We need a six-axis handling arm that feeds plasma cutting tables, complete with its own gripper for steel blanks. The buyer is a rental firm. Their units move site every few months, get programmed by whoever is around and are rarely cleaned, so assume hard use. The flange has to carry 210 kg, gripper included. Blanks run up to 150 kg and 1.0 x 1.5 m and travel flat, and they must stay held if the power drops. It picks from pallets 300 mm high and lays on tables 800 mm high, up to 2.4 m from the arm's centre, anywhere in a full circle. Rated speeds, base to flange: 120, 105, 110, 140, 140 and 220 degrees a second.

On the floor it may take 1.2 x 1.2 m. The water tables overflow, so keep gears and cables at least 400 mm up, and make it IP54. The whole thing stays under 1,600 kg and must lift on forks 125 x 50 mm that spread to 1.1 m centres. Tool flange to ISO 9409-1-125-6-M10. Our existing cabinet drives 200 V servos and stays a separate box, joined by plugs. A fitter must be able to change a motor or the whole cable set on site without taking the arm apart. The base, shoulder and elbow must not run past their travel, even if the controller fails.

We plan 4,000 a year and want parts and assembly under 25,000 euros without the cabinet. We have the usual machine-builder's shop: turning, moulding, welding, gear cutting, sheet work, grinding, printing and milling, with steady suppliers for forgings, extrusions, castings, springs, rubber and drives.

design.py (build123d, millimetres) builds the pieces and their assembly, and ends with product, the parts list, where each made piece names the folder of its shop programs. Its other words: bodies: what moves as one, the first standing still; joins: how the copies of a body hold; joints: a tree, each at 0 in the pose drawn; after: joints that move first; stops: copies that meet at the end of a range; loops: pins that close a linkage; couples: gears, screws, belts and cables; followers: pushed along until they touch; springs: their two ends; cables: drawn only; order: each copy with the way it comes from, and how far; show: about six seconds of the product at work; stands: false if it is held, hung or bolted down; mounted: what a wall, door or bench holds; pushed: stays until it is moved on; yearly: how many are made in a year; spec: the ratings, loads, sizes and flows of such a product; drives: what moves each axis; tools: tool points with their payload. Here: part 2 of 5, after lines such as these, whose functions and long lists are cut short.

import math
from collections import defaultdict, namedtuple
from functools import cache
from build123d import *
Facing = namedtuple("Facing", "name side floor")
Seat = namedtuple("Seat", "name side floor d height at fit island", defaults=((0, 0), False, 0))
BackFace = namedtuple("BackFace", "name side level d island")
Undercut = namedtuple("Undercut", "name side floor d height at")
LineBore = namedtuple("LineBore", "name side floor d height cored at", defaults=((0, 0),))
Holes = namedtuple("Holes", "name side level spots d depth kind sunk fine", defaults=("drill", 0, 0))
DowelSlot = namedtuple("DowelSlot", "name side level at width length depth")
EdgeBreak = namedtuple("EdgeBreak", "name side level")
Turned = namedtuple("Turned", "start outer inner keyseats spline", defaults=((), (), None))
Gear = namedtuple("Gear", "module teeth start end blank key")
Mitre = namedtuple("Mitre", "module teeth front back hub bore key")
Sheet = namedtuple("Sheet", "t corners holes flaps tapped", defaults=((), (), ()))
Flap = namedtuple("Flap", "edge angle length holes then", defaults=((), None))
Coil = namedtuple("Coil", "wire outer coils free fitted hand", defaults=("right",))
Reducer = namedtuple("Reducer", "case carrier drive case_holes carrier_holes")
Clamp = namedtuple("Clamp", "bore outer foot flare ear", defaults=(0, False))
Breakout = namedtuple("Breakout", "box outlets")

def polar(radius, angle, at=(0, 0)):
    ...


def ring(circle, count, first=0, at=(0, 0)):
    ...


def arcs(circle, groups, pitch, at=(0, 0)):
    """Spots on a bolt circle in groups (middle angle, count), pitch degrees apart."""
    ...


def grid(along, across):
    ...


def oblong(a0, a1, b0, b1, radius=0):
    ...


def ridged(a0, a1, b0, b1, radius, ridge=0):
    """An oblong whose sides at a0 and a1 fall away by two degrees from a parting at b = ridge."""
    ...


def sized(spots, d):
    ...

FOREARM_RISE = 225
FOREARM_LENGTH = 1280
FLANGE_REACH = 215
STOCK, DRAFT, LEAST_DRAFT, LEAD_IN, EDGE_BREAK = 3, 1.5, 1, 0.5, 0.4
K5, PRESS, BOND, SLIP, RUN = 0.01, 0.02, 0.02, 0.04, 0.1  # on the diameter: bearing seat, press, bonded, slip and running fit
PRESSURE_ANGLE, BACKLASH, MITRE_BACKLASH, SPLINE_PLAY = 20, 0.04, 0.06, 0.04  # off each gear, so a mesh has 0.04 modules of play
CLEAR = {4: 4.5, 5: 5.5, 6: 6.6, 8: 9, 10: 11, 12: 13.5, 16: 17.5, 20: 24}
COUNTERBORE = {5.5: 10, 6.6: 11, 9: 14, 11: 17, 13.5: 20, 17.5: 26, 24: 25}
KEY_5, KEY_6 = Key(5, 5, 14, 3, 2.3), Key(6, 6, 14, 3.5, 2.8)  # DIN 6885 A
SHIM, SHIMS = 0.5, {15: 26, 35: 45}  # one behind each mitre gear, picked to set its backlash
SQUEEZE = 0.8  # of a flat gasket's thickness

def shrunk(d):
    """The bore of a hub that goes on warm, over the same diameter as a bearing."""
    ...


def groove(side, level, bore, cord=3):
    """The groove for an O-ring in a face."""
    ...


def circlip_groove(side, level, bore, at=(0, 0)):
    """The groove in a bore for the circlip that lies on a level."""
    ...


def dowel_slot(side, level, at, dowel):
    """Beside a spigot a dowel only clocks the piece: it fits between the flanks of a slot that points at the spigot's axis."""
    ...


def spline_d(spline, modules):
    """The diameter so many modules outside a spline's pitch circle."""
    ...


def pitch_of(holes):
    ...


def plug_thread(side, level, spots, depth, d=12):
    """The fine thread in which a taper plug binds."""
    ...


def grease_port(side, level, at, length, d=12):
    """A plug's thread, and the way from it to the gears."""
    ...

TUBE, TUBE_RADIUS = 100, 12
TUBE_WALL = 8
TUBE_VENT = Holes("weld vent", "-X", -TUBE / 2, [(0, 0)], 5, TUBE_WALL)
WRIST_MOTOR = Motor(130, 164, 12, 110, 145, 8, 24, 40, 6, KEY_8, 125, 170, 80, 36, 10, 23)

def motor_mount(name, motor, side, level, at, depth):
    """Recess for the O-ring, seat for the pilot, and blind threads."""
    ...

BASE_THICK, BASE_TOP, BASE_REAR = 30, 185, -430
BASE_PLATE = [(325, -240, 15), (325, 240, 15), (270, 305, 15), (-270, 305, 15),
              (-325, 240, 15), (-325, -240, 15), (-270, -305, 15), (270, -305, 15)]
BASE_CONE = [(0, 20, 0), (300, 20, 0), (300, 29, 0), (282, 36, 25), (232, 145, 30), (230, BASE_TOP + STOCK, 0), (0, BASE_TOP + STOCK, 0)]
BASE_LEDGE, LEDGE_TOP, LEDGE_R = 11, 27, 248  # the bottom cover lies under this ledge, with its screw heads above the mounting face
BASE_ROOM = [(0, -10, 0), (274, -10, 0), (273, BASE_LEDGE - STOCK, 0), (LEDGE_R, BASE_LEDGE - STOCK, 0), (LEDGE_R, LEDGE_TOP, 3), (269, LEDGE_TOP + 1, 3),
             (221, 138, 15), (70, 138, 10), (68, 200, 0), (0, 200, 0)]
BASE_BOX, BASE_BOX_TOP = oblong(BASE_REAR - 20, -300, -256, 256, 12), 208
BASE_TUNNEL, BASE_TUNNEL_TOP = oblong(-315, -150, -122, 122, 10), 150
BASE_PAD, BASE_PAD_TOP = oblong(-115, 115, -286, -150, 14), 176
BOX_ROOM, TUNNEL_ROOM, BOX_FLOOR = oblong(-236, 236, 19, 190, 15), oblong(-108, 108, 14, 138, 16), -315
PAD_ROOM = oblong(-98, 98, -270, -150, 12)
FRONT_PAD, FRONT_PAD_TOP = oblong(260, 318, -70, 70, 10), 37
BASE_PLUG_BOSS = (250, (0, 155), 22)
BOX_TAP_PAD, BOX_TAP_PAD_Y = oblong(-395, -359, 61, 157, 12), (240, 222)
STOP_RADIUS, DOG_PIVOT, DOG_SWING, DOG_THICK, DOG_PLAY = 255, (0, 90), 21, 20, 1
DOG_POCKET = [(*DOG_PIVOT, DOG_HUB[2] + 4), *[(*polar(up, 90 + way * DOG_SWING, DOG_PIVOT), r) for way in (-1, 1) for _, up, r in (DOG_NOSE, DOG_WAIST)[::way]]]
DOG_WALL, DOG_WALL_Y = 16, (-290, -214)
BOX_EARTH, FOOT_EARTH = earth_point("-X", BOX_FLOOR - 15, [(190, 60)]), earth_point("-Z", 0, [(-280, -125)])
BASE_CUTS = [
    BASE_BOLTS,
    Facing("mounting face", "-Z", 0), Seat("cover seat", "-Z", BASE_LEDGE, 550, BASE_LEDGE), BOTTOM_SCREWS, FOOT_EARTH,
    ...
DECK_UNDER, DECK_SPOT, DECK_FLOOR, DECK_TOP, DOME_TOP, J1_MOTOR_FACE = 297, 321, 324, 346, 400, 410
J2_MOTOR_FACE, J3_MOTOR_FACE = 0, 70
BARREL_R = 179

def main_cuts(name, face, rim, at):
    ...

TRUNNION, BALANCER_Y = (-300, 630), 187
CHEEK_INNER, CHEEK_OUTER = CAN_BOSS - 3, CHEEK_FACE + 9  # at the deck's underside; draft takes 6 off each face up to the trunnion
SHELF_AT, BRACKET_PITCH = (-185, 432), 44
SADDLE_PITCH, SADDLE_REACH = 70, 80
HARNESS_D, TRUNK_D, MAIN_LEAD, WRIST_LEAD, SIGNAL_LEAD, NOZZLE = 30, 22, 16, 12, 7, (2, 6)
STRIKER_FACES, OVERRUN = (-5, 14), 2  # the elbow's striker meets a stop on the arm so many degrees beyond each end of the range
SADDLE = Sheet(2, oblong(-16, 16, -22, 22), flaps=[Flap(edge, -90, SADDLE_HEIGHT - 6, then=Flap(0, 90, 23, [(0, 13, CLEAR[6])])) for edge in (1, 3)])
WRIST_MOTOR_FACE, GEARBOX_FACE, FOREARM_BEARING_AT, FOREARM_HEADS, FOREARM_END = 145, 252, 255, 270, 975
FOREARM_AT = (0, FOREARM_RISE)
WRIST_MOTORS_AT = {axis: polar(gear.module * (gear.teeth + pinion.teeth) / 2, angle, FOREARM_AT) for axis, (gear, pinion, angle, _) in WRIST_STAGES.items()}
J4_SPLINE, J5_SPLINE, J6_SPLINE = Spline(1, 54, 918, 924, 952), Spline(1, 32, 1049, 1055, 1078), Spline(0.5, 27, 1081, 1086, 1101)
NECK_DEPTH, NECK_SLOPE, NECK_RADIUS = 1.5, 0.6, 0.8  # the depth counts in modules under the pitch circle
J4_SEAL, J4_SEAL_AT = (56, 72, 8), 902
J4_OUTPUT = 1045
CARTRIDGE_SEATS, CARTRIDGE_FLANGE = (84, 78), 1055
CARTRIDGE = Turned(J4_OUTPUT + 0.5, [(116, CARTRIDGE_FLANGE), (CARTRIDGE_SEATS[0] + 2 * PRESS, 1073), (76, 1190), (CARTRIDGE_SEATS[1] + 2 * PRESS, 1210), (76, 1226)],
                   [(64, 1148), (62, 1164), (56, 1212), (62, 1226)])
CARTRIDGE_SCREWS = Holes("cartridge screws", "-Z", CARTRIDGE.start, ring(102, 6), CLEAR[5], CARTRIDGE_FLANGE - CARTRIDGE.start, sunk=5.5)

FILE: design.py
J4_CARRIER_RING, J4_PILOT = (160, [(0, 8), (100, 6), (180, 4), (260, 6)], 10.5), 180  # a straight driver passes the wrist body's head to each
J4_CASE_SPOTS, J4_CARRIER_SPOTS = ring(213, 16, 11.25), arcs(*J4_CARRIER_RING)
J4_REDUCER = Reducer(
    Turned(951, [(170 - SLIP, FOREARM_END), (232, 1020)]),
    Turned(950.5, [(130, 965), (150, 1010), (140, 1021), (J4_PILOT - SLIP, J4_OUTPUT)], [(72 + RUN, 957.1), (60 + RUN, 999.9), (66 + RUN, 1035.1), (50, J4_OUTPUT)]),
    Turned(925, [(72, 957), (60, 1000), (66, 1035)], [(spline_d(J4_SPLINE, -1), 953), (40, 1035)]),
    [Holes("case screws", "+Z", 1020, J4_CASE_SPOTS, CLEAR[8], 45, sunk=6), groove("-Z", FOREARM_END, 180), *grease_port("-X", -116, (0, 998), 41)],
    [Holes("wrist screws", "+Z", J4_OUTPUT, J4_CARRIER_SPOTS, 8, 18, "tap"), groove("+Z", J4_OUTPUT, 120)])
# At the peak torques and a load factor of 1.5 the flanks bear 1410 and 1310 MPa, where they endure 1500.
LARGE_MITRE, SMALL_MITRE = Mitre(4, 18, 30, 54 - SHIM, 46, shrunk(35), KEY_6), Mitre(3, 17, 17, 34 - SHIM, 26, shrunk(15), KEY_5)
SIDE_GEAR = Gear(2, 27, 87, 103, Turned(87, [(58, 103)], [(shrunk(15), 103)]), KEY_5)
IDLER = SIDE_GEAR._replace(blank=SIDE_GEAR.blank._replace(inner=[(26 - PRESS, SIDE_GEAR.end)]), key=None)
SIDE_PITCH, SIDE_FLOOR = SIDE_GEAR.module * SIDE_GEAR.teeth, 85
CROSS_BEARINGS, CROSS_CIRCLIP = (36, 63), 78  # each cross shaft is held between a shoulder and a circlip, which takes the mitre's thrust
CROSS_SHAFT = Turned(SMALL_MITRE.front, [(15 + K5, 34), (25 + K5, 51), (30, CROSS_BEARINGS[1]), (25 + K5, SIDE_GEAR.start), (15 + K5, SIDE_GEAR.end)], (), [(26, KEY_5), (95, KEY_5)])
SECOND_BEARINGS = {"6006": 36, "6007": 64}  # their seats let the mitre pass
SECOND_SHAFT = CROSS_SHAFT._replace(outer=[(15 + K5, 34), (30 + K5, 49), (38, SECOND_BEARINGS["6007"]), (35 + K5, SIDE_GEAR.start), (15 + K5, SIDE_GEAR.end)])
IDLER_PIN = Turned(63, [(16 + 2 * PRESS, SIDE_FLOOR), (32, SIDE_GEAR.start), (20, 104.5)])  # the cover keeps it in
# The trunnion is screwed to the tilt housing's left cheek, runs in a bearing and seal of the wrist body, and houses the first cross shaft
CHEEK_BEARING_AT, CHEEK_SEAL_AT, CHEEK_SEAL, CHEEK_FLANGE = 42, 52, (60, 78, 8), 77
CHEEK_TRUNNION = Turned(34, [(57, 40), (60 - PRESS, CHEEK_FLANGE), (84, SIDE_FLOOR)], [(49, CROSS_BEARINGS[0]), (52, SIDE_FLOOR)])
CHEEK_SCREWS = Holes("trunnion screws", "+Z", SIDE_FLOOR, ring(71, 6, 30), CLEAR[5], SIDE_FLOOR - CHEEK_FLANGE, sunk=5)
CHEEK_GROOVE = circlip_groove("+Z", CROSS_CIRCLIP, 52)
J5_OUTPUT, J5_FLANGE, J5_BACK = 72, 110, 137
J5_CARRIER_RING = (140, [(0, 7), (102, 5), (258, 5)], 12)
J5_CASE_SPOTS, J5_CARRIER_SPOTS = ring(200, 12, 15), arcs(*J5_CARRIER_RING)
J5_DOWEL, J5_DOWEL_AT = (8, 24), polar(100, 30)
J5_COVER_SCREWS = Holes("cover screws", "+Z", J5_BACK, ring(200, 4), 5, 10, "tap")
J5_REDUCER = Reducer(
    Turned(76, [(180 - SLIP, J5_FLANGE), (220, J5_BACK)]),
    Turned(66, [(84 - SLIP, J5_OUTPUT), (158, 95), (166, 120), (150, 130)], [(44 + RUN, 100), (54 + RUN, 130)]),
    Turned(35, [(35 + K5, 54), (44, 100.1), (54, 130)], (), [(45, KEY_6)]),
    [Holes("case screws", "+Z", J5_BACK, J5_CASE_SPOTS, CLEAR[8], J5_BACK - J5_FLANGE), Holes("grease way", "+Z", J5_BACK, [(0, 0)], 10, 7), groove("+Z", J5_BACK, 170),
     J5_COVER_SCREWS, Holes("dowel", "-Z", J5_FLANGE, [J5_DOWEL_AT], J5_DOWEL[0], J5_DOWEL[1] / 2, "ream")],
    [Holes("wrist screws", "-Z", J5_OUTPUT, J5_CARRIER_SPOTS, 8, 18, "tap"), groove("-Z", J5_OUTPUT, 120)])
J6_FLANGE, J6_OUTPUT = 146, 195
J6_CASE_SPOTS = ring(176, 12, 15)[1:-1]
FLANGE_SCREWS = Holes("carrier screws", "+Z", FLANGE_REACH, ring(100, 12, 15), CLEAR[8], FLANGE_REACH - J6_OUTPUT, sunk=9)
J6_REDUCER = Reducer(
    Turned(142.5, [(130 - SLIP, J6_FLANGE), (194, 186)]),
    Turned(142.5, [(100, 152), (130, 180), (120 - SLIP, J6_OUTPUT)], [(24 + RUN, 165), (32 + RUN, 190.1), (16, J6_OUTPUT)]),
    Turned(126, [(15 + K5, 142), (24, 165.1), (32, 190)], (), [(134, KEY_5)]),
    [Holes("case screws", "+Z", 186, J6_CASE_SPOTS, CLEAR[8], 40, sunk=9), groove("-Z", J6_FLANGE, 140), *grease_port("-Y", -97, (0, 166), 32)],
    [Holes("flange screws", "+Z", J6_OUTPUT, FLANGE_SCREWS.spots, 8, 17, "tap"), groove("+Z", J6_OUTPUT, 60)])
RATIOS = dict(J1=55, J2=218, J3=218, J4=52, J5=52, J6=57)  # of the reducers alone

# ---------------------------------------------------------------- elbow housing, from J3
ELBOW_RIM, ELBOW_TOP, GUARD_FACE = 186, 366, 277
ELBOW_WAIST = 110  # barrel and cheek are widest here, where the core under them ends; the mould parts at y = 0
ELBOW_BARREL = [(0, J3_MOTOR_FACE - STOCK, 0), (150, J3_MOTOR_FACE - STOCK, 15), (BARREL_R + 1.3, 100, 25), (BARREL_R + 1.5, ELBOW_WAIST, 0),
                (BARREL_R, ELBOW_RIM + STOCK, 0), (0, ELBOW_RIM + STOCK, 0)]
MOTOR_WALL, MOTOR_WALL_X = [(137, 359, 20), (0, 362, 0), (-137, 359, 20), (-137, 222, 20), (-101, 88, 20), (0, 86, 0), (137, 89, 20)], (140, 168)
GEARBOX = [(0, 150, 0), (131, 150, 0), (132, 219, 4), (141, 220, 3), (141, GUARD_FACE, 0), (0, GUARD_FACE, 0)]
GEARBOX_DRAFT = [(GEARBOX_FACE + STOCK, -150, 0), (GUARD_FACE, -150, 0), (GUARD_FACE, 150, 0), (GEARBOX_FACE + STOCK, 150, 0), (GEARBOX_FACE + 2 * STOCK, 0, 0)]
GEARBOX_ROOM = [(0, 162, 0), (112, 164, 8), (112, 222, 8), (77, 226, 0), (77, 350, 0), (0, 375, 0)]  # with its core's print
PINION_WAY = 60
ELBOW_APRON = [(118, -120, 6), (153, -120, 6), (250, 2, 330), (250, 150, 6), (220, 150, 6), (220, 0, 300)]
APRON_OUTLINE = [(-16, -125, 0), (-80, 0, 300), (-91, 155, 0), (146, 155, 0), (146, 50, 300), (167, -125, 0)]
APRON_TAP = Holes("equipment screw", "+X", 196, [(62, -66)], 12, 16, "tap")
ELBOW_CHEEK, ELBOW_CHEEK_Y = [(130, -60, 30), (182, 10, 30), (202, 75, 30), (202, 150, 30), (60, 140, 30)], (84, 138)
CHEEK_RIB, CHEEK_RIB_Y = [(160, 65, 6), (232, 100, 6)], (130, 145)
SADDLE_PAD, ELBOW_SADDLE_AT, ELBOW_SADDLE_FACE = oblong(170, 246, 140, 270, 10), (212, 195), 142
ELBOW_SADDLE_SPOTS = ring(SADDLE_PITCH, 2, 90, ELBOW_SADDLE_AT)
LIP_SCREW = Holes("lip screw", "+Y", ELBOW_SADDLE_FACE + SADDLE.t, [(ELBOW_SADDLE_AT[0], 257)], 6, 12, "tap")
HARNESS_LIP = Sheet(2, [(196, 221, 0), (330, 221, 0), (330, 234, 4), (240, 266, 6), (196, 266, 4)], sized(ELBOW_SADDLE_SPOTS[:1] + LIP_SCREW.spots, CLEAR[6]), [Flap(0, -90, 28)])
STRIKER = [(*polar(190, STRIKER_FACES[0]), 4), (*polar(248, STRIKER_FACES[0]), 4), (247, 8, 4), (236, 14, 4),
           (*polar(246, STRIKER_FACES[1]), 4), (*polar(190, STRIKER_FACES[1]), 4)]
STRIKER_Y = (120, 175)
TOP_PAD = [(148, -58, 8), (236, -58, 8), (238, 0, 100), (236, 58, 8), (148, 58, 8), (146, 0, 100)]
TOP_SCREWS = Holes("equipment screws", "+Z", ELBOW_TOP, grid((155.5, 222.5), (-40, 40)), 10, 15, "tap")
GUARD_ARM, GUARD_ARM_Y, GUARD_POST = oblong(184, 214, -40, -4, 6), (0, -138), oblong(-136, -84, -36, -8, 10)
GUARD_SCREWS = Holes("guard screws", "+X", GUARD_FACE, [(-122, -22), (-97, -22)], 8, 16, "tap")
FOREARM_CIRCLE, FOREARM_SPIGOT = (248, 12, 0), 160
ELBOW_CUTS = [
    *main_cuts("J3", J3_MOTOR_FACE, ELBOW_RIM, (0, 0)),
    Seat("lip face", "+Y", LIP_SCREW.level, 96, STOCK, *LIP_SCREW.spots), LIP_SCREW, Seat("saddle face", "+Y", ELBOW_SADDLE_FACE, 108, 26, ELBOW_SADDLE_AT),
    Holes("saddle screws", "+Y", ELBOW_SADDLE_FACE, ELBOW_SADDLE_SPOTS, 6, 12, "tap"),
    Facing("guard post", "+X", GUARD_FACE), GUARD_SCREWS,
    Seat("forearm face", "+X", GEARBOX_FACE, 290, 2 * STOCK + 1, FOREARM_AT), Seat("forearm seat", "+X", GEARBOX_FACE - 8, FOREARM_SPIGOT, 8, FOREARM_AT, True),
    Holes("forearm screws", "+X", GEARBOX_FACE, ring(*FOREARM_CIRCLE, FOREARM_AT), 12, 23, "tap"),
    *[cut for axis, at in WRIST_MOTORS_AT.items() for cut in (
        Seat(f"{axis} motor face", "-X", WRIST_MOTOR_FACE, 168, 2 * STOCK, at),
        *motor_mount(axis, WRIST_MOTOR, "-X", WRIST_MOTOR_FACE, at, 5),
        Seat(f"{axis} pinion way", "-X", 200, PINION_WAY, 50, at))],
    *[Seat(f"{axis} pinion way", "+X", 199, PINION_WAY, GEARBOX_FACE - 199, WRIST_MOTORS_AT[axis]) for axis in ("J4", "J5")],
    *grease_port("+Y", ELBOW_SADDLE_FACE, (182, 222), 32), plug_thread("-Y", -132, [(193, FOREARM_RISE)], 25),
    Facing("equipment face", "+Z", ELBOW_TOP), TOP_SCREWS, APRON_TAP,
    EdgeBreak("J3 barrel rim", "+Y", ELBOW_RIM), EdgeBreak("forearm face", "+X", GEARBOX_FACE), EdgeBreak("guard post", "+X", GUARD_FACE),
    EdgeBreak("wrist motor face", "-X", WRIST_MOTOR_FACE), EdgeBreak("lip face", "+Y", LIP_SCREW.level), EdgeBreak("saddle face", "+Y", ELBOW_SADDLE_FACE)]
ELBOW_BREAKOUT_AT = (223, 25)
ELBOW_BREAKOUT = Breakout((96, 46, 36), {
    "arm": ("+Z", (28, 0), HARNESS_D), "J3 power": ("-X", (7, 12), MAIN_LEAD), "J3 signal": ("+Y", (2, 10), SIGNAL_LEAD),
    "J4 power": ("-Y", (4, 16), WRIST_LEAD), "J5 power": ("-Y", (-15, 16), WRIST_LEAD), "J6 power": ("-Y", (-34, 16), WRIST_LEAD),
    "J4 signal": ("-X", (-12, 27), SIGNAL_LEAD), "J5 signal": ("-X", (-11, 10), SIGNAL_LEAD), "J6 signal": ("-X", (0, 28), SIGNAL_LEAD)})
GUARD = Sheet(4, [(-154, 52, 0), (-154, -27, 0), (-77, -118, 8), (0, -118, 0), (-70, 0, 0), (-120, 0, 4), (-120, 52, 4)],
              sized(GUARD_SCREWS.spots, CLEAR[8]) + [(-72, -72, 32)],
              [Flap(0, -90, 110, [(-12.5, 12, CLEAR[6]), (-12.5, 88, CLEAR[6])]), Flap(3, -90, 44)])

# ---------------------------------------------------------------- forearm, along its axis from J3
FOREARM_R, FOREARM_FLAT, FOREARM_PADS = 77, 66, 82
FOREARM_SKIN = [(0, 243, 0), (140, 243, 0), (140, FOREARM_HEADS + 2, 4), (104, FOREARM_HEADS + 4, 10), (84, 305, 60), (FOREARM_R, 360, 200),
                (FOREARM_R, 895, 60), (90, 935, 20), (115, 948, 6), (115, FOREARM_END + STOCK, 0), (0, FOREARM_END + STOCK, 0)]
FOREARM_ROOM = [(0, 230, 0), (41, 230, 0), (41, 281, 0), (66, 292, 8), (57, 370, 50), (57, 895, 6), (32, 897, 0), (32, 913, 0), (65, 914, 6),
                (70, 940, 0), (70, 953, 0), (82, 953, 0), (82, 990, 0), (0, 990, 0)]  # its front wall closes the J4 reducer's grease room
FOREARM_PORT = (-94, (926, 0))
FOREARM_FLATS = (345, 385, 865, 900)
FOREARM_TAPS = Holes("equipment screws", "+Z", FOREARM_PADS, [(422.5 + 170 * k, way * apart / 2) for k, apart in enumerate((30, 30, 45)) for way in (-1, 1)], 10, 15, "tap")
FOREARM_CUTS = [
    Holes("flange screws", "-X", 243, ring(*FOREARM_CIRCLE), CLEAR[12], 32),
    Facing("spigot end", "-X", GEARBOX_FACE - 6), Seat("flange face", "-X", GEARBOX_FACE, 290, 6, fit=True, island=FOREARM_SPIGOT - SLIP),
    Seat("bearing seat", "-X", FOREARM_BEARING_AT + 18, 90, 27, fit=True), circlip_groove("-X", FOREARM_BEARING_AT, 90), BackFace("screw face", "-X", FOREARM_HEADS, 280, 222),
    Facing("reducer face", "+X", FOREARM_END), Seat("reducer seat", "+X", FOREARM_END - 25, 170, 25, fit=True),
    Holes("J4 case screws", "+X", FOREARM_END, J4_CASE_SPOTS, 8, 19, "tap"),
    Seat("seal face", "+X", J4_SEAL_AT + J4_SEAL[2], 90, STOCK + 1), Seat("seal seat", "+X", J4_SEAL_AT, *J4_SEAL[1:], fit=True), *grease_port("-Y", *FOREARM_PORT, 30),
    *[Seat("equipment pad", "+Z", FOREARM_PADS, 2 * y + 36, STOCK + 1, (x, 0)) for x, y in FOREARM_TAPS.spots[1::2]], FOREARM_TAPS,
    EdgeBreak("flange face", "-X", GEARBOX_FACE), EdgeBreak("reducer face", "+X", FOREARM_END), EdgeBreak("equipment pads", "+Z", FOREARM_PADS)]

# ---------------------------------------------------------------- wrist, from the point where its axes meet
WRIST_RIM, WRIST_BACK, WRIST_HEADS, J5_HEADS = -250, J4_OUTPUT - FOREARM_LENGTH, -205, 53
WRIST_NECK = [(0, -253, 0), (96, -253, 0), (96, WRIST_HEADS + 1.5, 4), (66, WRIST_HEADS + 3, 3), (62, -182, 20), (49, -160, 30), (49, -10, 0), (0, -10, 0)]
WRIST_HEAD = [(0, -75, 0), (92, -75, 0), (92, 1.5 - J5_HEADS, 4), (56, 3 - J5_HEADS, 5), (54, 63, 8), (0, 63, 0)]
FRONT_SEAT = LineBore("front cartridge seat", "-X", -60, CARTRIDGE_SEATS[1], 42, 74)
NECK_ROOM = [(0, -270, 0), (87, -270, 0), (87, -238, 0), (40, -238, 0), (40, -104, 0), (FRONT_SEAT.cored / 2, -92, 0), (FRONT_SEAT.cored / 2, -70, 0), (40, -58, 0),
             (40, -29, 0), (30, -20, 0), (0, -20, 0)]
HEAD_ROOM = [(0, -90, 0), (40.5, -90, 0), (40.5, 22, 8), (27, 31, 0), (27, 80, 0), (0, 80, 0)]

RIM_PAD, RIM_PAD_Y = oblong(-232, -206, -42, 42, 4), (80, 97)
HEAD_PAD, HEAD_PAD_X = oblong(-32, -2, -20, 20, 4), (48, 57.5)
WRIST_CUTS = [
    Holes("J4 carrier screws", "-X", -253, J4_CARRIER_SPOTS, CLEAR[8], 51), Holes("J5 carrier screws", "-Y", -75, J5_CARRIER_SPOTS, CLEAR[8], 25),
    Facing("rim", "-X", WRIST_RIM), Seat("J4 carrier seat", "-X", WRIST_BACK, J4_PILOT, 15, fit=True),
    Seat("cartridge flange", "-X", CARTRIDGE_FLANGE - FOREARM_LENGTH, CARTRIDGE.outer[0][0] + 1, CARTRIDGE_FLANGE - J4_OUTPUT),
    Seat("cartridge seat", "-X", WRIST_BACK + 30, CARTRIDGE_SEATS[0], 20, fit=True), FRONT_SEAT,
    Holes("cartridge screws", "-X", CARTRIDGE_FLANGE - FOREARM_LENGTH, CARTRIDGE_SCREWS.spots, 5, 10, "tap"), BackFace("J4 screw face", "-X", WRIST_HEADS, 212, 136),
    Seat("J5 carrier face", "-Y", -J5_OUTPUT, 190, STOCK + 1), Seat("J5 carrier seat", "-Y", 8 - J5_OUTPUT, 84, 8, fit=True),
    BackFace("J5 screw face", "-Y", -J5_HEADS, 184, 124),
    Seat("left face", "+Y", 60, 114, STOCK + 1), Seat("bearing and seal seat", "+Y", CHEEK_BEARING_AT, CHEEK_SEAL[1], 60 - CHEEK_BEARING_AT, fit=True),
    Seat("ring relief", "+Y", CHEEK_BEARING_AT - 0.5, 72, 0.5), Seat("trunnion way", "+Y", 27, 62, 15),
    Holes("equipment screws", "+Y", RIM_PAD_Y[1], grid([-219], (-32, 32)), 6, 9, "tap"), plug_thread("+Z", 55.5, [(0, 0)], 20),
    EdgeBreak("rim", "-X", WRIST_RIM), EdgeBreak("J5 carrier face", "-Y", -J5_OUTPUT)]
SIDE_FACE, SIDE_INNER, RING_INNER, TRUNNION_ROOM = 104, 62, -73.5, 85
TILT_RING = [(0, 0, 110), (135, -52, 12), (137, 0, 12), (135, 52, 12)]
RING_ROOM = [(0, -163, 0), (87, -160, 0), (87, -62, 0), (0, -59, 0)]  # both rooms with their cores' prints
MITRE_ROOM = [(0, 18, 0), (24, 19, 6), (24, 180, 0), (0, 181, 0)]
TILT_BASE = [(0, 110.5, 0), (6, 110.5, 0), (40, 112, 20), (88, 123, 20), (97, 130, 4), (97, J6_FLANGE + 2 * STOCK, 0), (0, J6_FLANGE + 2 * STOCK, 0)]
TILT_STOCK = oblong(-200, J6_FLANGE + STOCK + 1, -J5_FLANGE - STOCK - 1, SIDE_FACE + STOCK + 1)  # the three machined faces, at the parting
TILT_HAUNCH = [(-80, ridged(95, 140, -50, 50, 12)), (-55, ridged(100, 140, -46, 46, 12)), (-20, ridged(115, 143, -34, 34, 10))]
TILT_PAD, TILT_PAD_X = [(59, 30, 0), (58, 79, 2), (37, 91, 2), (36, 50, 0)], (141, 119)
MITRE_BOX = [(0, 4, 0), (6, 4, 0), (35, 5, 12), (35, 70, 0), (0, 70, 0)]
SIDE_CASE = [(-68, 32, 12), (-69, 0, 60), (-68, -32, 12), (-18, -60, 40), (110, -62, 60), (152, -54, 0), (152, 54, 0), (110, 62, 60), (-18, 60, 40)]
SIDE_SCREWS = Holes("cover screws", "+Y", SIDE_FACE, [(x, way * z) for x, z in ((-55, 24), (-5, 49), (60, 50), (133, 44)) for way in (1, -1)], 6, 13, "tap")
MITRE_PORT = grease_port("-Z", -42, (106, 25), 16, 8)
TILT_CUTS = [
    Facing("J5 case face", "-Y", -J5_FLANGE), Seat("J5 case seat", "-Y", -73, 180, J5_FLANGE - 73, fit=True),
    Holes("J5 case screws", "-Y", -J5_FLANGE, J5_CASE_SPOTS, 8, 21, "tap"), dowel_slot("-Y", -J5_FLANGE, J5_DOWEL_AT, J5_DOWEL),
    Facing("cover face", "+Y", SIDE_FACE), *[Seat("gear room", "+Y", SIDE_FLOOR, 64, SIDE_FACE - SIDE_FLOOR, (k * SIDE_PITCH, 0)) for k in range(3)],
    Seat("trunnion room", "+Y", CHEEK_FLANGE, TRUNNION_ROOM, SIDE_FACE - CHEEK_FLANGE), Seat("trunnion seat", "+Y", SIDE_INNER - 1, 60, CHEEK_FLANGE - SIDE_INNER + 1, fit=True),
    Holes("trunnion screws", "+Y", CHEEK_FLANGE, CHEEK_SCREWS.spots, 5, 10.5, "tap"),
    Seat("outer bearing seat", "+Y", SECOND_BEARINGS["6007"], 62, SIDE_FLOOR - SECOND_BEARINGS["6007"], (2 * SIDE_PITCH, 0), True), circlip_groove("+Y", CROSS_CIRCLIP, 62, (2 * SIDE_PITCH, 0)),
    Seat("inner bearing seat and mitre room", "+Y", 14, 55, SECOND_BEARINGS["6007"] - 14, (2 * SIDE_PITCH, 0), True), *MITRE_PORT,
    Holes("idler pin", "+Y", SIDE_FLOOR, [(SIDE_PITCH, 0)], 16, SIDE_FLOOR - SIDE_INNER, "ream"), SIDE_SCREWS,
    Facing("J6 case face", "+X", J6_FLANGE), Seat("J6 case seat", "+X", J6_FLANGE - 4, 130, 4, fit=True), Seat("mitre room", "+X", 122, 57, 20),
    Holes("J6 case screws", "+X", J6_FLANGE, J6_CASE_SPOTS, 8, 16, "tap"),
    EdgeBreak("J5 case face", "-Y", -J5_FLANGE), EdgeBreak("cover face", "+Y", SIDE_FACE), EdgeBreak("J6 case face", "+X", J6_FLANGE)]
SIDE_GASKET = Sheet(1, [(J6_FLANGE, b, 3) if a > J6_FLANGE else (a, b, r) for a, b, r in SIDE_CASE if b], sized(SIDE_SCREWS.spots, CLEAR[6]))
GASKET_WINDOW, COVER_FACE = 64, SIDE_FACE + SQUEEZE * SIDE_GASKET.t
SIDE_COVER, SIDE_COVER_T = [(156, b, 6) if a > J6_FLANGE else (a, b, r) for a, b, r in SIDE_CASE if b], 10
SIDE_COVER_CUTS = [Holes("cover screws", "+Y", COVER_FACE + SIDE_COVER_T, SIDE_SCREWS.spots, CLEAR[6], SIDE_COVER_T, sunk=6),
                   plug_thread("+Y", COVER_FACE + SIDE_COVER_T, [(-18, 16), (111, 20)], SIDE_COVER_T, 8)]
J5_COVER = Turned(J5_BACK, [(218, 150)], [(160, 140), (0, 150)])  # the case screws bear on the steel case, with their heads free in the cover
J5_COVER_CUTS = [Holes("cover screws", "+Z", 150, J5_COVER_SCREWS.spots, CLEAR[5], 13, sunk=8), Holes("ways for the case screws", "+Z", 150, J5_CASE_SPOTS, COUNTERBORE[CLEAR[8]], 13),
                 plug_thread("+Z", 150, [(0, 0)], 10, 8)]
TOOL_PILOT = 80
TOOL_FLANGE = Turned(189, [(160, FLANGE_REACH)], [(120, J6_OUTPUT), (0, 207), (TOOL_PILOT, FLANGE_REACH)])  # ISO 9409-1-125-6-M10
TOOL_SPOTS, DOWEL_AT, DOWEL = ring(125, 6, 30), (62.5, 0), (10, 20)
FLANGE_CUTS = [FLANGE_SCREWS, Holes("tool screws", "+Z", FLANGE_REACH, TOOL_SPOTS, 10, 18, "tap"), Holes("dowel", "+Z", FLANGE_REACH, [DOWEL_AT], DOWEL[0], 10, "ream")]

# ---------------------------------------------------------------- dress pack
MAIN_CONDUIT, TOOL_CONDUIT = 72, 52
PROTECTOR = (72, 36)
LARGE_CLAMP, SMALL_CLAMP, CLAMP_WIDTH, CLAMP_PITCH = Clamp(MAIN_CONDUIT, 100, 60), Clamp(TOOL_CONDUIT, 80, 48, ear=True), 36, 36
CONDUIT_GUIDE = SMALL_CLAMP._replace(bore=TOOL_CONDUIT + 3, flare=2.5)  # smooth, so that the conduit slides through
BRACKET_RISE, BRACKET_SET = 92, 34
CONDUIT_BRACKET = Sheet(4, oblong(-36, 36, -14, BRACKET_SET - 8), sized(ring(BRACKET_PITCH, 2), CLEAR[8]),
                        [Flap(2, 90, BRACKET_RISE + 32, sized(ring(CLAMP_PITCH, 2, 90, (0, BRACKET_RISE)), CLEAR[8]))])
TRAY_UNDER, CONDUIT_TAIL = 392, 276
TRAY_CLAMPS = [((618, 0), 0), ((-60, 0), 0)]  # place and heading
CLAMP_EAR, RETRACTOR_D, RETRACTOR_TRAVEL = (50, 30), 12, 450
COLLAR, SET_SCREW = (RETRACTOR_D, 22, 12), (6, 8)
COLLAR_THREAD = Holes("set screw", "+X", COLLAR[1] / 2, [(0, COLLAR[2] / 2)], SET_SCREW[0], 7, "tap")
SLIDER_AT, RETRACTOR_SPAN = TRAY_CLAMPS[1][0][0] + CLAMP_WIDTH, TRAY_CLAMPS[0][0][0] - TRAY_CLAMPS[1][0][0]
RETRACTOR_SPRING = Coil(4, 68, 24, 690, RETRACTOR_SPAN - 2 * CLAMP_WIDTH)
# The conduit's tail leaves the rear guide on a long stroke. Its tapered end closes round the three leads, and follows them back in
TAIL_BORE, TAIL_NOSE, TAIL_LENGTH, LEAD_CIRCLE = 24.5, 28, 40, 13
TAIL_END = [(TAIL_BORE / 2, 0, 0), (TOOL_CONDUIT / 2, 0, 0), (TOOL_CONDUIT / 2, 6, 0), (TAIL_NOSE / 2, TAIL_LENGTH, 1), (TAIL_BORE / 2, TAIL_LENGTH, 0)]
# The leads turn on the tray in a bow, which rolls forward by half of the stroke and stays behind the rear guide.
# The bow and the tray's rear lie on the right, and pass beside the balancer when the arm reaches over backward
BOW_R, BOW_SAG, BOW_AT = 55, 34, SLIDER_AT - CONDUIT_TAIL - TAIL_LENGTH - 5
TRAY_REAR, TRAY_HALF, TRAY_NOTCH = BOW_AT - BOW_R - 30, 126, 28
HANGING_CLAMP = ((380, 90), -28)
TRAY_POST = Sheet(4, oblong(-52, 52, 8, TRAY_UNDER - FOREARM_RISE - FOREARM_PADS - 8),
                  flaps=[Flap(0, 90, 58, sized([(38, 15), (38, 45)], CLEAR[10])), Flap(2, 90, 40, sized([(5, 24), (40, 24)], CLEAR[8]))])
TRAY_POST_AT, POST_BOLTS = (FOREARM_TAPS.spots[2][0] - 38, 38), [(FOREARM_TAPS.spots[2][0] - 38 - x, 6) for x in (5, 40)]
SPACER = (CLEAR[10], 22, TRAY_UNDER - ELBOW_TOP)
TRAY = Sheet(6, [(645, -48, 10), (645, 66, 10), (470, 66, 30), (425, TRAY_HALF, 20), (-120, TRAY_HALF, 60), (-290, TRAY_NOTCH, 60),
                 (TRAY_REAR, TRAY_NOTCH, 10), (TRAY_REAR, -TRAY_HALF, 30), (-60, -TRAY_HALF, 60), (260, -48, 60)],
             sized(TOP_SCREWS.spots, CLEAR[10]) + sized([s for at, heading in TRAY_CLAMPS + [HANGING_CLAMP] for s in ring(CLAMP_PITCH, 2, heading + 90, at)] + POST_BOLTS, CLEAR[8]))
TRAY_CUTS = [EdgeBreak("underside", "-Z", 0), EdgeBreak("top", "+Z", TRAY.t)]

# ---------------------------------------------------------------- gripper, z from the tool flange toward the work
ADAPTOR_END, STEM_TOP, STEM_END, GUIDE_PLATE_END, MAGNET_PLATE_TOP, MAGNET_TOP, MAGNET_END = 25, 37, 280, 305, 404, 429, 497
ADAPTOR = Turned(-6, [(TOOL_PILOT - SLIP, 0), (196, ADAPTOR_END)])
GRIPPER_CIRCLE, GRIPPER_TURN, DRIVER_WAY = (144, 4), 15, 18  # its four screws lie between the flange's six; a driver reaches them through both plates
GRIPPER_SPOTS = ring(*GRIPPER_CIRCLE)
TOOL_SCREWS = Holes("tool screws", "+Z", ADAPTOR_END, TOOL_SPOTS, CLEAR[10], ADAPTOR_END, sunk=10.5)
ADAPTOR_CUTS = [TOOL_SCREWS, Holes("gripper screws", "+Z", ADAPTOR_END, ring(*GRIPPER_CIRCLE, GRIPPER_TURN), 10, ADAPTOR_END, "tap"),
                dowel_slot("-Z", 0, DOWEL_AT, DOWEL)]
STEM, STEM_SLOT, STEM_SPOTS = 60, (8, 3, 18, 10), grid((-21, 21), (-21, 21))
STEM_CUTS = [Holes("end screws", side, level, STEM_SPOTS, 8, 20, "tap") for side, level in (("-Z", STEM_TOP), ("+Z", STEM_END))]
OUTRIGGER_ANGLE, OUTRIGGER_REACH, TOOL_JUNCTION_REACH = 130, 262, 175
TOOL_JUNCTION = (80, 50, 26)
HEAD_PLATE = [(0, 0, 85), (*polar(OUTRIGGER_REACH, OUTRIGGER_ANGLE), 40)]
HEAD_PLATE_CUTS = [
    Holes("gripper screws", "-Z", ADAPTOR_END, GRIPPER_SPOTS, CLEAR[10], 12), Holes("stem screws", "-Z", ADAPTOR_END, STEM_SPOTS, CLEAR[8], 12, sunk=8),
    Holes("clamp screws", "-Z", ADAPTOR_END, ring(CLAMP_PITCH, 2, OUTRIGGER_ANGLE + 90, polar(OUTRIGGER_REACH, OUTRIGGER_ANGLE)), CLEAR[8], 12),
    Holes("junction screws", "-Z", ADAPTOR_END, ring(TOOL_JUNCTION[0] - 20, 2, OUTRIGGER_ANGLE, polar(TOOL_JUNCTION_REACH, OUTRIGGER_ANGLE)), CLEAR[6], 12),
    EdgeBreak("adaptor side", "-Z", ADAPTOR_END), EdgeBreak("stem side", "+Z", STEM_TOP)]
GUIDE_SPOTS, MAGNET_SPOTS, MAGNET_D, FLOAT = ring(200, 4, 45), ring(120, 4, 45), 80, 25
MAGNET_THREAD = Holes("fixing screw", "-Z", MAGNET_TOP, [(0, 0)], 10, 18, "tap")
GUIDE_HALF, MAGNET_HALF = 130, 100
LEAD_HOLE, MAGNET_GLAND = (60, -28), (12, 52, 460)  # gland: diameter, reach and level
LEAD_GROMMET = Turned(STEM_END - 3, [(30, STEM_END), (24, GUIDE_PLATE_END)], [(19, GUIDE_PLATE_END)])
SENSOR_BAR_SCREWS = Holes("sensor bar screws", "+Y", GUIDE_HALF, [(-40, 292), (40, 292)], 6, 12, "tap")
SPARE_THREADS = [SENSOR_BAR_SCREWS._replace(name="spare threads", side=side, spots=grid(along, [292])) for side, along in (("+Y", [100]), ("+X", [50, -115]))]
GUIDE_PLATE_CUTS = [*[Seat("bush seat", "-Z", GUIDE_PLATE_END + 0.5, 42 - 3 * PRESS, GUIDE_PLATE_END - STEM_END + 0.5, at, True) for at in GUIDE_SPOTS],
                    Holes("stem screws", "-Z", STEM_END, STEM_SPOTS, CLEAR[8], 25), Holes("lead hole", "-Z", STEM_END, [LEAD_HOLE], LEAD_GROMMET.outer[1][0], 25),
                    Holes("driver ways", "-Z", STEM_END, GRIPPER_SPOTS, DRIVER_WAY, 25), Holes("driver ways to the magnets", "-Z", STEM_END, MAGNET_SPOTS, 12, 25),
                    SENSOR_BAR_SCREWS, *SPARE_THREADS]
MAGNET_PLATE_CUTS = [Holes("rod screws", "+Z", MAGNET_TOP, GUIDE_SPOTS, CLEAR[10], 25, sunk=11), Holes("magnet screws", "+Z", MAGNET_TOP, MAGNET_SPOTS, CLEAR[10], 25),
                     Holes("driver ways", "+Z", MAGNET_TOP, GRIPPER_SPOTS, DRIVER_WAY, 25)]
LINEAR_BUSH = Turned(212, [(42, 274), (50, STEM_END), (42, 351)], [(20, 351)])
GUIDE_ROD = Turned(184, [(20 - SLIP, 351 + FLOAT), (25, MAGNET_PLATE_TOP)])
GUIDE_ROD_CUTS = [Holes("stop screw", "-Z", GUIDE_ROD.start, [(0, 0)], 10, 20, "tap"), Holes("plate screw", "+Z", MAGNET_PLATE_TOP, [(0, 0)], 10, 20, "tap")]
STOP_SLEEVE = Turned(GUIDE_ROD.start, [(26, LINEAR_BUSH.start)], [(20.5, LINEAR_BUSH.start)])
ROD_SPRING = Coil(3, 37, 5, 66, MAGNET_PLATE_TOP - 351)
SENSOR, SENSOR_AT = (70, 56, 34), (-120, 296)
SENSOR_SPOTS = ring(36, 2, 90, (SENSOR_AT[0] - 24, SENSOR_AT[1]))
SENSOR_BAR = Sheet(6, [(-160, 266, 4), (60, 276, 4), (60, 305, 4), (-80, 305, 6), (-90, 326, 4), (-160, 326, 4)],
                   sized(SENSOR_BAR_SCREWS.spots, CLEAR[6]), tapped=sized(SENSOR_SPOTS, 5))


# ================================================================ features
SIDES = {"+X": (1, 0, 0), "-X": (-1, 0, 0), "+Y": (0, 1, 0), "-Y": (0, -1, 0), "+Z": (0, 0, 1), "-Z": (0, 0, -1)}
UNDER_PLANE = (Align.CENTER, Align.CENTER, Align.MAX)


def point(side, level, at=(0, 0)):
    xyz = list(at)
    xyz.insert("XYZ".index(side[-1]), level)
    return Vector(*xyz)


def facing(side, level=0, at=(0, 0)):
    return Plane(point(side, level, at), x_dir=(0, 1, 0) if side[-1] == "X" else (1, 0, 0), z_dir=SIDES[side])


def rounded(corners):
    """A closed path through corners: for each, where its arc begins, its middle and its end."""
    path = []
    for before, (a, b, radius), after in zip(corners[-1:] + corners[:-1], corners, corners[1:] + corners[:1]):
        here = Vector(a, b)
        if not radius:
            path.append((here, here, here))
            continue
        back, on = (Vector(*before[:2]) - here).normalized(), (Vector(*after[:2]) - here).normalized()
        half = math.acos(back.dot(on)) / 2
        leg = radius / math.tan(half)
        path.append((here + back * leg, here + (back + on).normalized() * (radius / math.sin(half) - radius), here + on * leg))
    return path


def belt(circles):
    """A closed path anticlockwise round circles; one with a negative radius presses it in from outside."""
    normals = [math.degrees(math.atan2(q[1] - p[1], q[0] - p[0]) - math.acos((p[2] - q[2]) / math.dist(p[:2], q[:2])))
               for p, q in zip(circles, circles[1:] + circles[:1])]
    path = []
    for (a, b, radius), first, last in zip(circles, normals[-1:] + normals[:-1], normals):
        wrap = (last - first) % 360 if radius > 0 else -((first - last) % 360)
        path.append(tuple(Vector(*polar(radius, first + wrap * part, (a, b))) for part in (0, 0.5, 1)))
    return path


def drawn(path, plane=Plane.XY):
    """The sketch of a closed path."""
    curves = []
    for (start, middle, end), following in zip(path, path[1:] + path[:1]):
        if (end - start).length > 1e-6:
            curves.append(Edge.make_three_point_arc(start, middle, end))
        if (following[0] - end).length > 1e-6:
            curves.append(Edge.make_line(end, following[0]))
    return plane.location * Face(Wire(curves))


def across(axis, level):
    """The plane square to an axis on which a spot has its plain coordinates."""
    return facing({"X": "+X", "Y": "-Y", "Z": "+Z"}[axis], level)


def slab(axis, start, end, path, draft=0, edge=0, both=False, mode=Mode.ADD):
    """A path extruded along an axis; edge rounds its far rim, or both rims."""
    way = point(axis, end - start).normalized()
    with BuildPart() as block:
        extrude(drawn(path, across(axis, start)), abs(end - start), dir=way, taper=draft)
        if edge:
            rims = block.edges().group_by(Axis((0, 0, 0), way))
            fillet(rims[-1] + rims[0] if both else rims[-1], edge)
    add(block.part, mode=mode)


def drafted(axis, parting, ends, path, edge=0, mode=Mode.ADD):
    """A path extruded both ways from a parting, with the least draft."""
    with BuildPart() as block:
        for end in ends:
            slab(axis, parting, end, path, LEAST_DRAFT, edge)
    add(block.part, mode=mode)


def upright(axis, start, end, path, pull, parting=0, edge=0, mode=Mode.ADD):
    """A slab that stands along the mould's pull, so that its two faces have draft from the parting."""
    reach = 500
    sides = [sorted((start, end)) if name == axis else (-reach, reach) for name in "XYZ" if name != pull]
    with BuildPart() as wall:
        slab(axis, start, end, path, edge=edge)
        drafted(pull, parting, (parting - reach, parting + reach), rounded(oblong(*sides[0], *sides[1])), mode=Mode.INTERSECT)
    add(wall.part, mode=mode)


def barrel(axis, corners, at=(0, 0), mode=Mode.ADD):
    """Corners (radius, level, fillet) revolved about a line along an axis."""
    way, out = point(axis, 1), Vector(1, 0, 0) if axis == "Z" else Vector(0, 0, -1)
    plane = Plane(point(axis, 0, at), x_dir=out, z_dir=out.cross(way))
    revolve(drawn(rounded(corners), plane), Axis(plane.origin, way), mode=mode)


def peg(axis, start, end, radius, at=(0, 0), edge=0, mode=Mode.ADD):
    barrel(axis, [(0, start, 0), (radius, start, 0), (radius, end, edge), (0, end, 0)], at, mode)


def boss(axis, start, end, radius, at=(0, 0), mode=Mode.ADD):
    """A cast boss that widens toward its root."""
    barrel(axis, [(0, start, 0), (radius + abs(end - start) / 4, start, 0), (radius, end, 2), (0, end, 0)], at, mode)


def flowing(axis, rows, mode=Mode.ADD, ruled=False):
    loft([drawn(rounded(corners), across(axis, level)) for level, corners in rows], ruled=ruled, mode=mode)


def blend(radius):
    """Fillets the inside corner that the last feature left on a casting."""
    fillet(edges(Select.NEW), radius)


def contour(start, steps, inside=False):
    """(radius, z) along stepped diameters, with a lead-in on every outside corner."""
    out, points = -1 if inside else 1, []
    for k, (d, end) in enumerate(steps):
        rises = [LEAD_IN * 4 if n in (-1, len(steps)) else out * (d - steps[n][0]) for n in (k - 1, k + 1)]
        first, last = (LEAD_IN if d and rise > 3 * LEAD_IN else 0 for rise in rises)
        points += [(d / 2 - out * first, start), (d / 2, start + first), (d / 2, end - last), (d / 2 - out * last, end)]
        start = end
    return list(dict.fromkeys(points))


def diameter_at(shape, z):
    return next(d for d, end in shape.outer if z < end)


def turned(shape):
    bore = contour(shape.start, shape.inner or [(0, shape.outer[-1][1])], inside=True)
    barrel("Z", [(r, z, 0) for r, z in contour(shape.start, shape.outer) + bore[::-1]])
    for z, key in shape.keyseats:
        floor = diameter_at(shape, z) / 2 - key.in_shaft
        slab("X", floor, floor + key.height, key_path(key, z), mode=Mode.SUBTRACT)
    if spline := shape.spline:
        barrel("Z", neck_corners(spline), mode=Mode.SUBTRACT)
        cut_teeth(spline.module, spline.teeth, spline.start, spline.end, SPLINE_PLAY)


def neck_corners(spline):
    root, rise = spline_d(spline, -NECK_DEPTH) / 2, 4 * spline.module
    return [(root + rise, spline.start + rise / NECK_SLOPE, 0), (root, spline.start, NECK_RADIUS),
            (root, spline.neck, NECK_RADIUS), (root + rise, spline.neck - rise / NECK_SLOPE, 0)]


def cut_teeth(module, teeth, start, end, backlash):
    """A tooth lies on +x."""
    with BuildPart(mode=Mode.PRIVATE) as gap:
        slab("Z", start, end, tooth_gap(module, teeth, backlash))
    add([Rot(0, 0, (k + 0.5) * 360 / teeth) * gap.part for k in range(teeth)], mode=Mode.SUBTRACT)


def spline_path(spline):
    """The outline of the broach for a splined hub."""
    gap = tooth_gap(spline.module, spline.teeth, 0)
    flanks = gap[len(gap) // 2:] + gap[:len(gap) // 2]
    return [tuple(p.rotate(Axis.Z, (k + 0.5) * 360 / spline.teeth) for p in arc) for k in range(spline.teeth) for arc in flanks]


def key_path(key, z=0):
    return belt([(0, z + way * (key.length - key.width) / 2, key.width / 2) for way in (1, -1)])


def slot_path(slot, wider=0):
    angle = math.degrees(math.atan2(slot.at[1], slot.at[0]))
    return belt(sized(ring(slot.length - slot.width, 2, angle, slot.at), slot.width / 2 + wider))


def keyway(bore, key, start, end):
    slab("Z", start, end, rounded(oblong(0, bore / 2 + key.in_hub, -key.width / 2, key.width / 2)), mode=Mode.SUBTRACT)


def drill_size(holes):
    """The drill's diameter, and how deep it goes at that diameter."""
    if holes.kind == "tap":
        return round(holes.d - pitch_of(holes) + 0.001, 1), holes.depth + 2 * pitch_of(holes)
    return {"ream": (holes.d - 0.3, holes.depth + 2), "spot": (holes.d, holes.depth), "drill": (holes.d, holes.depth + 0.5)}[holes.kind]


def hole_shape(holes):
    d, depth = drill_size(holes)
    steps = [(COUNTERBORE[holes.d], holes.sunk)] if holes.sunk else []
    steps += [(holes.d, holes.depth)] * (holes.kind in ("tap", "ream")) + [(d, depth)]
    corners, top = [(0, 0, 0)], 0
    for size, down in steps:
        corners += [(size / 2, -top, 0), (size / 2, -down, 0)]
        top = down
    with BuildPart() as hole:
        barrel("Z", corners + [(0, -depth - d / 2 * math.tan(math.radians(20)) * (holes.kind != "spot"), 0)])
    return hole.part


def cutter(cut):
    """The room that a facing, back face, undercut, bore, slot or seat takes."""
    axis, up = cut.side[1], 1 if cut.side[0] == "+" else -1
    with BuildPart() as room:
        if isinstance(cut, Facing):
            slab(axis, cut.floor, cut.floor + up * 20, rounded(oblong(-1500, 1500, -1500, 1500)))
        elif isinstance(cut, BackFace):
            barrel(axis, oblong(cut.island / 2, cut.d / 2 + 1, cut.level, cut.level - up * (STOCK + 1)))
        elif isinstance(cut, (Undercut, LineBore)):
            peg(axis, cut.floor, cut.floor + up * cut.height, cut.d / 2, cut.at)
        elif isinstance(cut, DowelSlot):
            slab(axis, cut.level, cut.level - up * cut.depth, slot_path(cut))
            slab(axis, cut.level, cut.level - up * LEAD_IN, slot_path(cut, LEAD_IN), draft=45)
        else:
            r, island, h = cut.d / 2, cut.island / 2, cut.height
            wall = [(r, h - LEAD_IN), (r + LEAD_IN, h)] if cut.fit and not island else [(r, h)]
            middle = [(island - LEAD_IN, h), (island, h - LEAD_IN)] if cut.fit and island else [(island, h)]
            barrel(axis, [(a, cut.floor + up * b, 0) for a, b in [(island, 0), (r, 0), *wall, *middle]], cut.at)
    return room.part


def open_edges(piece, cut):
    """The edges round a flat face at which the piece falls away."""
    up = Vector(SIDES[cut.side])
    level = [face for face in piece.faces().filter_by(facing(cut.side)) if abs((face.center() - point(cut.side, cut.level)).dot(up)) < 0.01]
    return [edge for face in level if face.normal_at().dot(up) > 0 for edge in face.outer_wire().edges()
            if not all(piece.is_inside(edge @ 0.5 - up * 0.05 + up.cross(edge % 0.5) * aside) for aside in (-0.3, 0.3))]


def machine(cuts):
    """Takes the faces and seats, and then the holes, out of the piece that is being built, and breaks its edges."""
    faces = [[cutter(cut)] for cut in cuts if isinstance(cut, Facing)]
    seats = [cutter(cut) for cut in cuts if isinstance(cut, (Seat, BackFace, Undercut, LineBore, DowelSlot))]
    shapes = [(cut, hole_shape(cut)) for cut in cuts if isinstance(cut, Holes)]
    holes = [facing(cut.side, cut.level, at).location * hole for cut, hole in shapes for at in cut.spots]
    for rooms in (*faces, seats, holes):
        if rooms:
            add(rooms, mode=Mode.SUBTRACT)
    if rims := [edge for cut in cuts if isinstance(cut, EdgeBreak) for edge in open_edges(solid(), cut)]:
        chamfer(list(dict.fromkeys(rims)), EDGE_BREAK)


def tooth_gap(module, teeth, backlash, parallel=False):
    """The path of one gap between involute teeth, about the x axis."""
    pitch, angle = module * teeth / 2, math.radians(PRESSURE_ANGLE)
    base, root, tip = pitch * math.cos(angle), pitch - 1.25 * module, pitch + 1.15 * module

    def flank(radius):
        roll = math.acos(base / radius)
        return Vector(*polar(radius, math.degrees((math.pi * module / 2 + backlash) / (2 * pitch) + math.tan(roll) - roll - math.tan(angle) + angle)))

    low = max(base, root)
    side = [flank(r) for r in (low, low + 0.4 * (tip - low), tip)]
    foot = Vector(root, side[0].Y) if parallel else side[0] * (root / low)
    half = [(foot,) * 3] * (base > root) + [tuple(side)]
    return half + [tuple(Vector(p.X, -p.Y) for p in arc[::-1]) for arc in half[::-1]]


def mitre_gap(mitre):
    """One gap on the back cone of a mitre gear whose apex is the origin: its path, and the plane that it lies on."""
    cone = mitre.module * mitre.teeth / math.sqrt(2)
    plane = Plane((0, 0, cone * math.sqrt(2)), x_dir=(1, 0, -1), z_dir=(1, 0, 1))
    return tooth_gap(mitre.module, mitre.teeth * math.sqrt(2), MITRE_BACKLASH, parallel=True), plane


def mitre_contour(mitre):
    """(radius, z) of a mitre gear's blank, from its front face over tip cone and back cone to its hub."""
    pitch, rise = mitre.module * mitre.teeth / 2, mitre.module / math.sqrt(2)
    tip, root = (pitch + rise, pitch - rise), (pitch - 1.6 * rise, pitch + 1.6 * rise)
    crown = tip[0] - 0.4
    return [(mitre.front * tip[0] / tip[1], mitre.front), (crown, crown * tip[1] / tip[0]), (crown, tip[1] + 0.4), root,
            (mitre.hub / 2, root[1]), (mitre.hub / 2, mitre.back - LEAD_IN), (mitre.hub / 2 - LEAD_IN, mitre.back)]


def flap_root(sheet, flap):
    """The plane at the middle of a flap's edge, x along the edge and y outward, and the edge's length."""
    start, end = (Vector(*sheet.corners[(flap.edge + k) % len(sheet.corners)][:2]) for k in (0, 1))
    return Plane((start + end) / 2, x_dir=start - end, z_dir=(0, 0, 1)), (end - start).length


def flap_corners(flap, width):
    tip = 0 if flap.then else 4
    return [(-width / 2, 0, 0), (width / 2, 0, 0), (width / 2, flap.length, tip), (-width / 2, flap.length, tip)]


def pierce(plane, holes, t):
    if holes:
        with BuildSketch(plane) as circles:
            for a, b, d in holes:
                with Locations((a, b)):
                    Circle(d / 2)
        extrude(circles.sketch, t, dir=plane.z_dir, mode=Mode.SUBTRACT)


# ================================================================ families of pieces
def sheet_piece(sheet, windows=(), cuts=()):
    """Cut in the flat, and bent with an inside radius of one thickness."""
    with BuildPart() as piece:
        slab("Z", 0, sheet.t, rounded(sheet.corners))
        pierce(Plane.XY, [*sheet.holes, *sheet.tapped], sheet.t)
        for window in windows:
            slab("Z", 0, sheet.t, rounded(window), mode=Mode.SUBTRACT)
        for flap in sheet.flaps:
            plane, width = flap_root(sheet, flap)
            while flap:
                up = flap.angle > 0
                hinge = Axis(plane.origin + plane.z_dir * (2 * sheet.t if up else -sheet.t), plane.x_dir * (1 if up else -1))
                end_on = Plane(plane.origin, x_dir=plane.x_dir, z_dir=-plane.y_dir)
                revolve(drawn(rounded(oblong(-width / 2, width / 2, 0, sheet.t)), end_on), hinge, abs(flap.angle))
                plane = Plane(hinge.position + (plane.origin - hinge.position).rotate(Axis((0, 0, 0), hinge.direction), abs(flap.angle)),
                              x_dir=plane.x_dir, z_dir=plane.z_dir.rotate(Axis((0, 0, 0), hinge.direction), abs(flap.angle)))
                extrude(drawn(rounded(flap_corners(flap, width)), plane), sheet.t, dir=plane.z_dir)
                pierce(plane, [(-a, b, d) for a, b, d in flap.holes], sheet.t)
                plane, flap = plane.shift_origin(plane.origin + plane.y_dir * flap.length), flap.then
        machine(cuts)
    return piece.part


def turned_piece(shape, cuts=(), key=None):
    with BuildPart() as piece:
        turned(shape)
        machine(cuts)
        if key:
            keyway(shape.inner[0][0], key, shape.start, shape.inner[0][1])
    return piece.part


def splined_hub(shape, spline, key=None):
    """Splined in its first bore; a coupling is keyed to its stub shaft in the second."""
    with BuildPart() as hub:
        turned(shape)
        slab("Z", shape.start, shape.inner[0][1], spline_path(spline), mode=Mode.SUBTRACT)
        if key:
            keyway(shape.inner[1][0], key, shape.start, shape.inner[1][1])
    return hub.part


def plate_piece(axis, start, end, path, cuts):
    with BuildPart() as plate:
        slab(axis, start, end, path)
        machine(cuts)
    return plate.part


def spur_gear(gear, cuts=()):
    """A tooth and the keyway lie on +x."""
    with BuildPart() as wheel:
        add(turned_piece(gear.blank, cuts, gear.key))
        cut_teeth(gear.module, gear.teeth, gear.start, gear.end, BACKLASH)
    return wheel.part


def mitre_gear(mitre):
    path, plane = mitre_gap(mitre)
    with BuildPart() as gap:
        loft([drawn([tuple(p * size for p in arc) for arc in path], Plane(plane.origin * size, plane.x_dir, plane.z_dir)) for size in (0.5, 1.1)], ruled=True)
    with BuildPart() as wheel:
        bore = contour(mitre.front, [(mitre.bore, mitre.back)], inside=True)
        barrel("Z", [(r, z, 0) for r, z in mitre_contour(mitre) + bore[::-1]])
        keyway(mitre.bore, mitre.key, mitre.front, mitre.back)
        with PolarLocations(0, mitre.teeth, 180 / mitre.teeth):
            add(gap.part, mode=Mode.SUBTRACT)
    return wheel.part


def casting(skin, room, cuts):
    with BuildPart() as piece:
        add(skin)
        if room:
            add(room, mode=Mode.SUBTRACT)
        machine(cuts)
    return piece.part


def plain_ring(bore, outer, length):
    with BuildPart() as piece:
        with BuildSketch():
            Circle(outer / 2)
            if bore:
                Circle(bore / 2, mode=Mode.SUBTRACT)
        extrude(amount=length)
    return piece.part


def loose_ring(bore, outer, thick):
    return plain_ring(bore + RUN, outer, thick)


def coil_spring(coil):
    return plain_ring(coil.outer - 2 * coil.wire, coil.outer, coil.fitted)


def stand_tube(length):
    with BuildPart() as tube:
        with BuildSketch():
            RectangleRounded(TUBE, TUBE, TUBE_RADIUS)
            RectangleRounded(TUBE - 2 * TUBE_WALL, TUBE - 2 * TUBE_WALL, TUBE_RADIUS - TUBE_WALL, mode=Mode.SUBTRACT)
        extrude(amount=length / 2, both=True)
        machine([TUBE_VENT])
    return tube.part


# ================================================================ castings: skin, cored room, machined piece
@cache
def base_skin():
    with BuildPart() as skin:
        slab("Z", -STOCK, BASE_THICK, rounded(BASE_PLATE), DRAFT, 4)
        barrel("Z", BASE_CONE)
        blend(10)
        for corners, top in ((BASE_BOX, BASE_BOX_TOP), (BASE_TUNNEL, BASE_TUNNEL_TOP), (BASE_PAD, BASE_PAD_TOP)):
            slab("Z", -STOCK, top, rounded(corners), DRAFT, 4)
            blend(8)
        slab("Z", 0, FRONT_PAD_TOP, rounded(FRONT_PAD), DRAFT, 3)
        split(bisect_by=facing("+X", BASE_REAR - STOCK))
        face, at, radius = BASE_PLUG_BOSS
        slab("Y", face - 30, face, belt([(*at, radius), (at[0], at[1] - 60, radius + 4)]), edge=4)
        blend(10)
    return skin.part

@cache
def base_room():
    with BuildPart() as room:
        barrel("Z", BASE_ROOM)
        slab("X", BASE_REAR - 20, BOX_FLOOR, rounded(BOX_ROOM), edge=8)
        slab("X", BOX_FLOOR - 10, -150, rounded(TUNNEL_ROOM))
        slab("Z", LEDGE_TOP + 2, BASE_PAD_TOP - 42, rounded(PAD_ROOM), edge=8)
        slab("Y", *DOG_WALL_Y, belt([(x, z, r + DOG_WALL) for x, z, r in DOG_POCKET]), edge=6, mode=Mode.SUBTRACT)
        slab("Y", *[way * (DOG_THICK / 2 + DOG_PLAY) - STOP_RADIUS for way in (-1, 1)], belt(DOG_POCKET))
        for way in (1, -1):
            slab("Y", *[way * y for y in BOX_TAP_PAD_Y], rounded(BOX_TAP_PAD), edge=4, mode=Mode.SUBTRACT)
        boss("X", BOX_FLOOR, BOX_EARTH.level - STOCK, 10, BOX_EARTH.spots[0], Mode.SUBTRACT)
    return room.part


def make_base():
    return casting(base_skin(), base_room(), BASE_CUTS)


def turret_cheek(circles, way):
    with BuildPart() as cheek:
        upright("Y", BALANCER_Y + way * CHEEK_INNER, BALANCER_Y + way * CHEEK_OUTER, belt(circles), "Z", DECK_UNDER - STOCK)
        fillet([edge for face in cheek.faces().sort_by(SortBy.AREA)[-2:] for edge in face.edges()], 7)
    return cheek.part
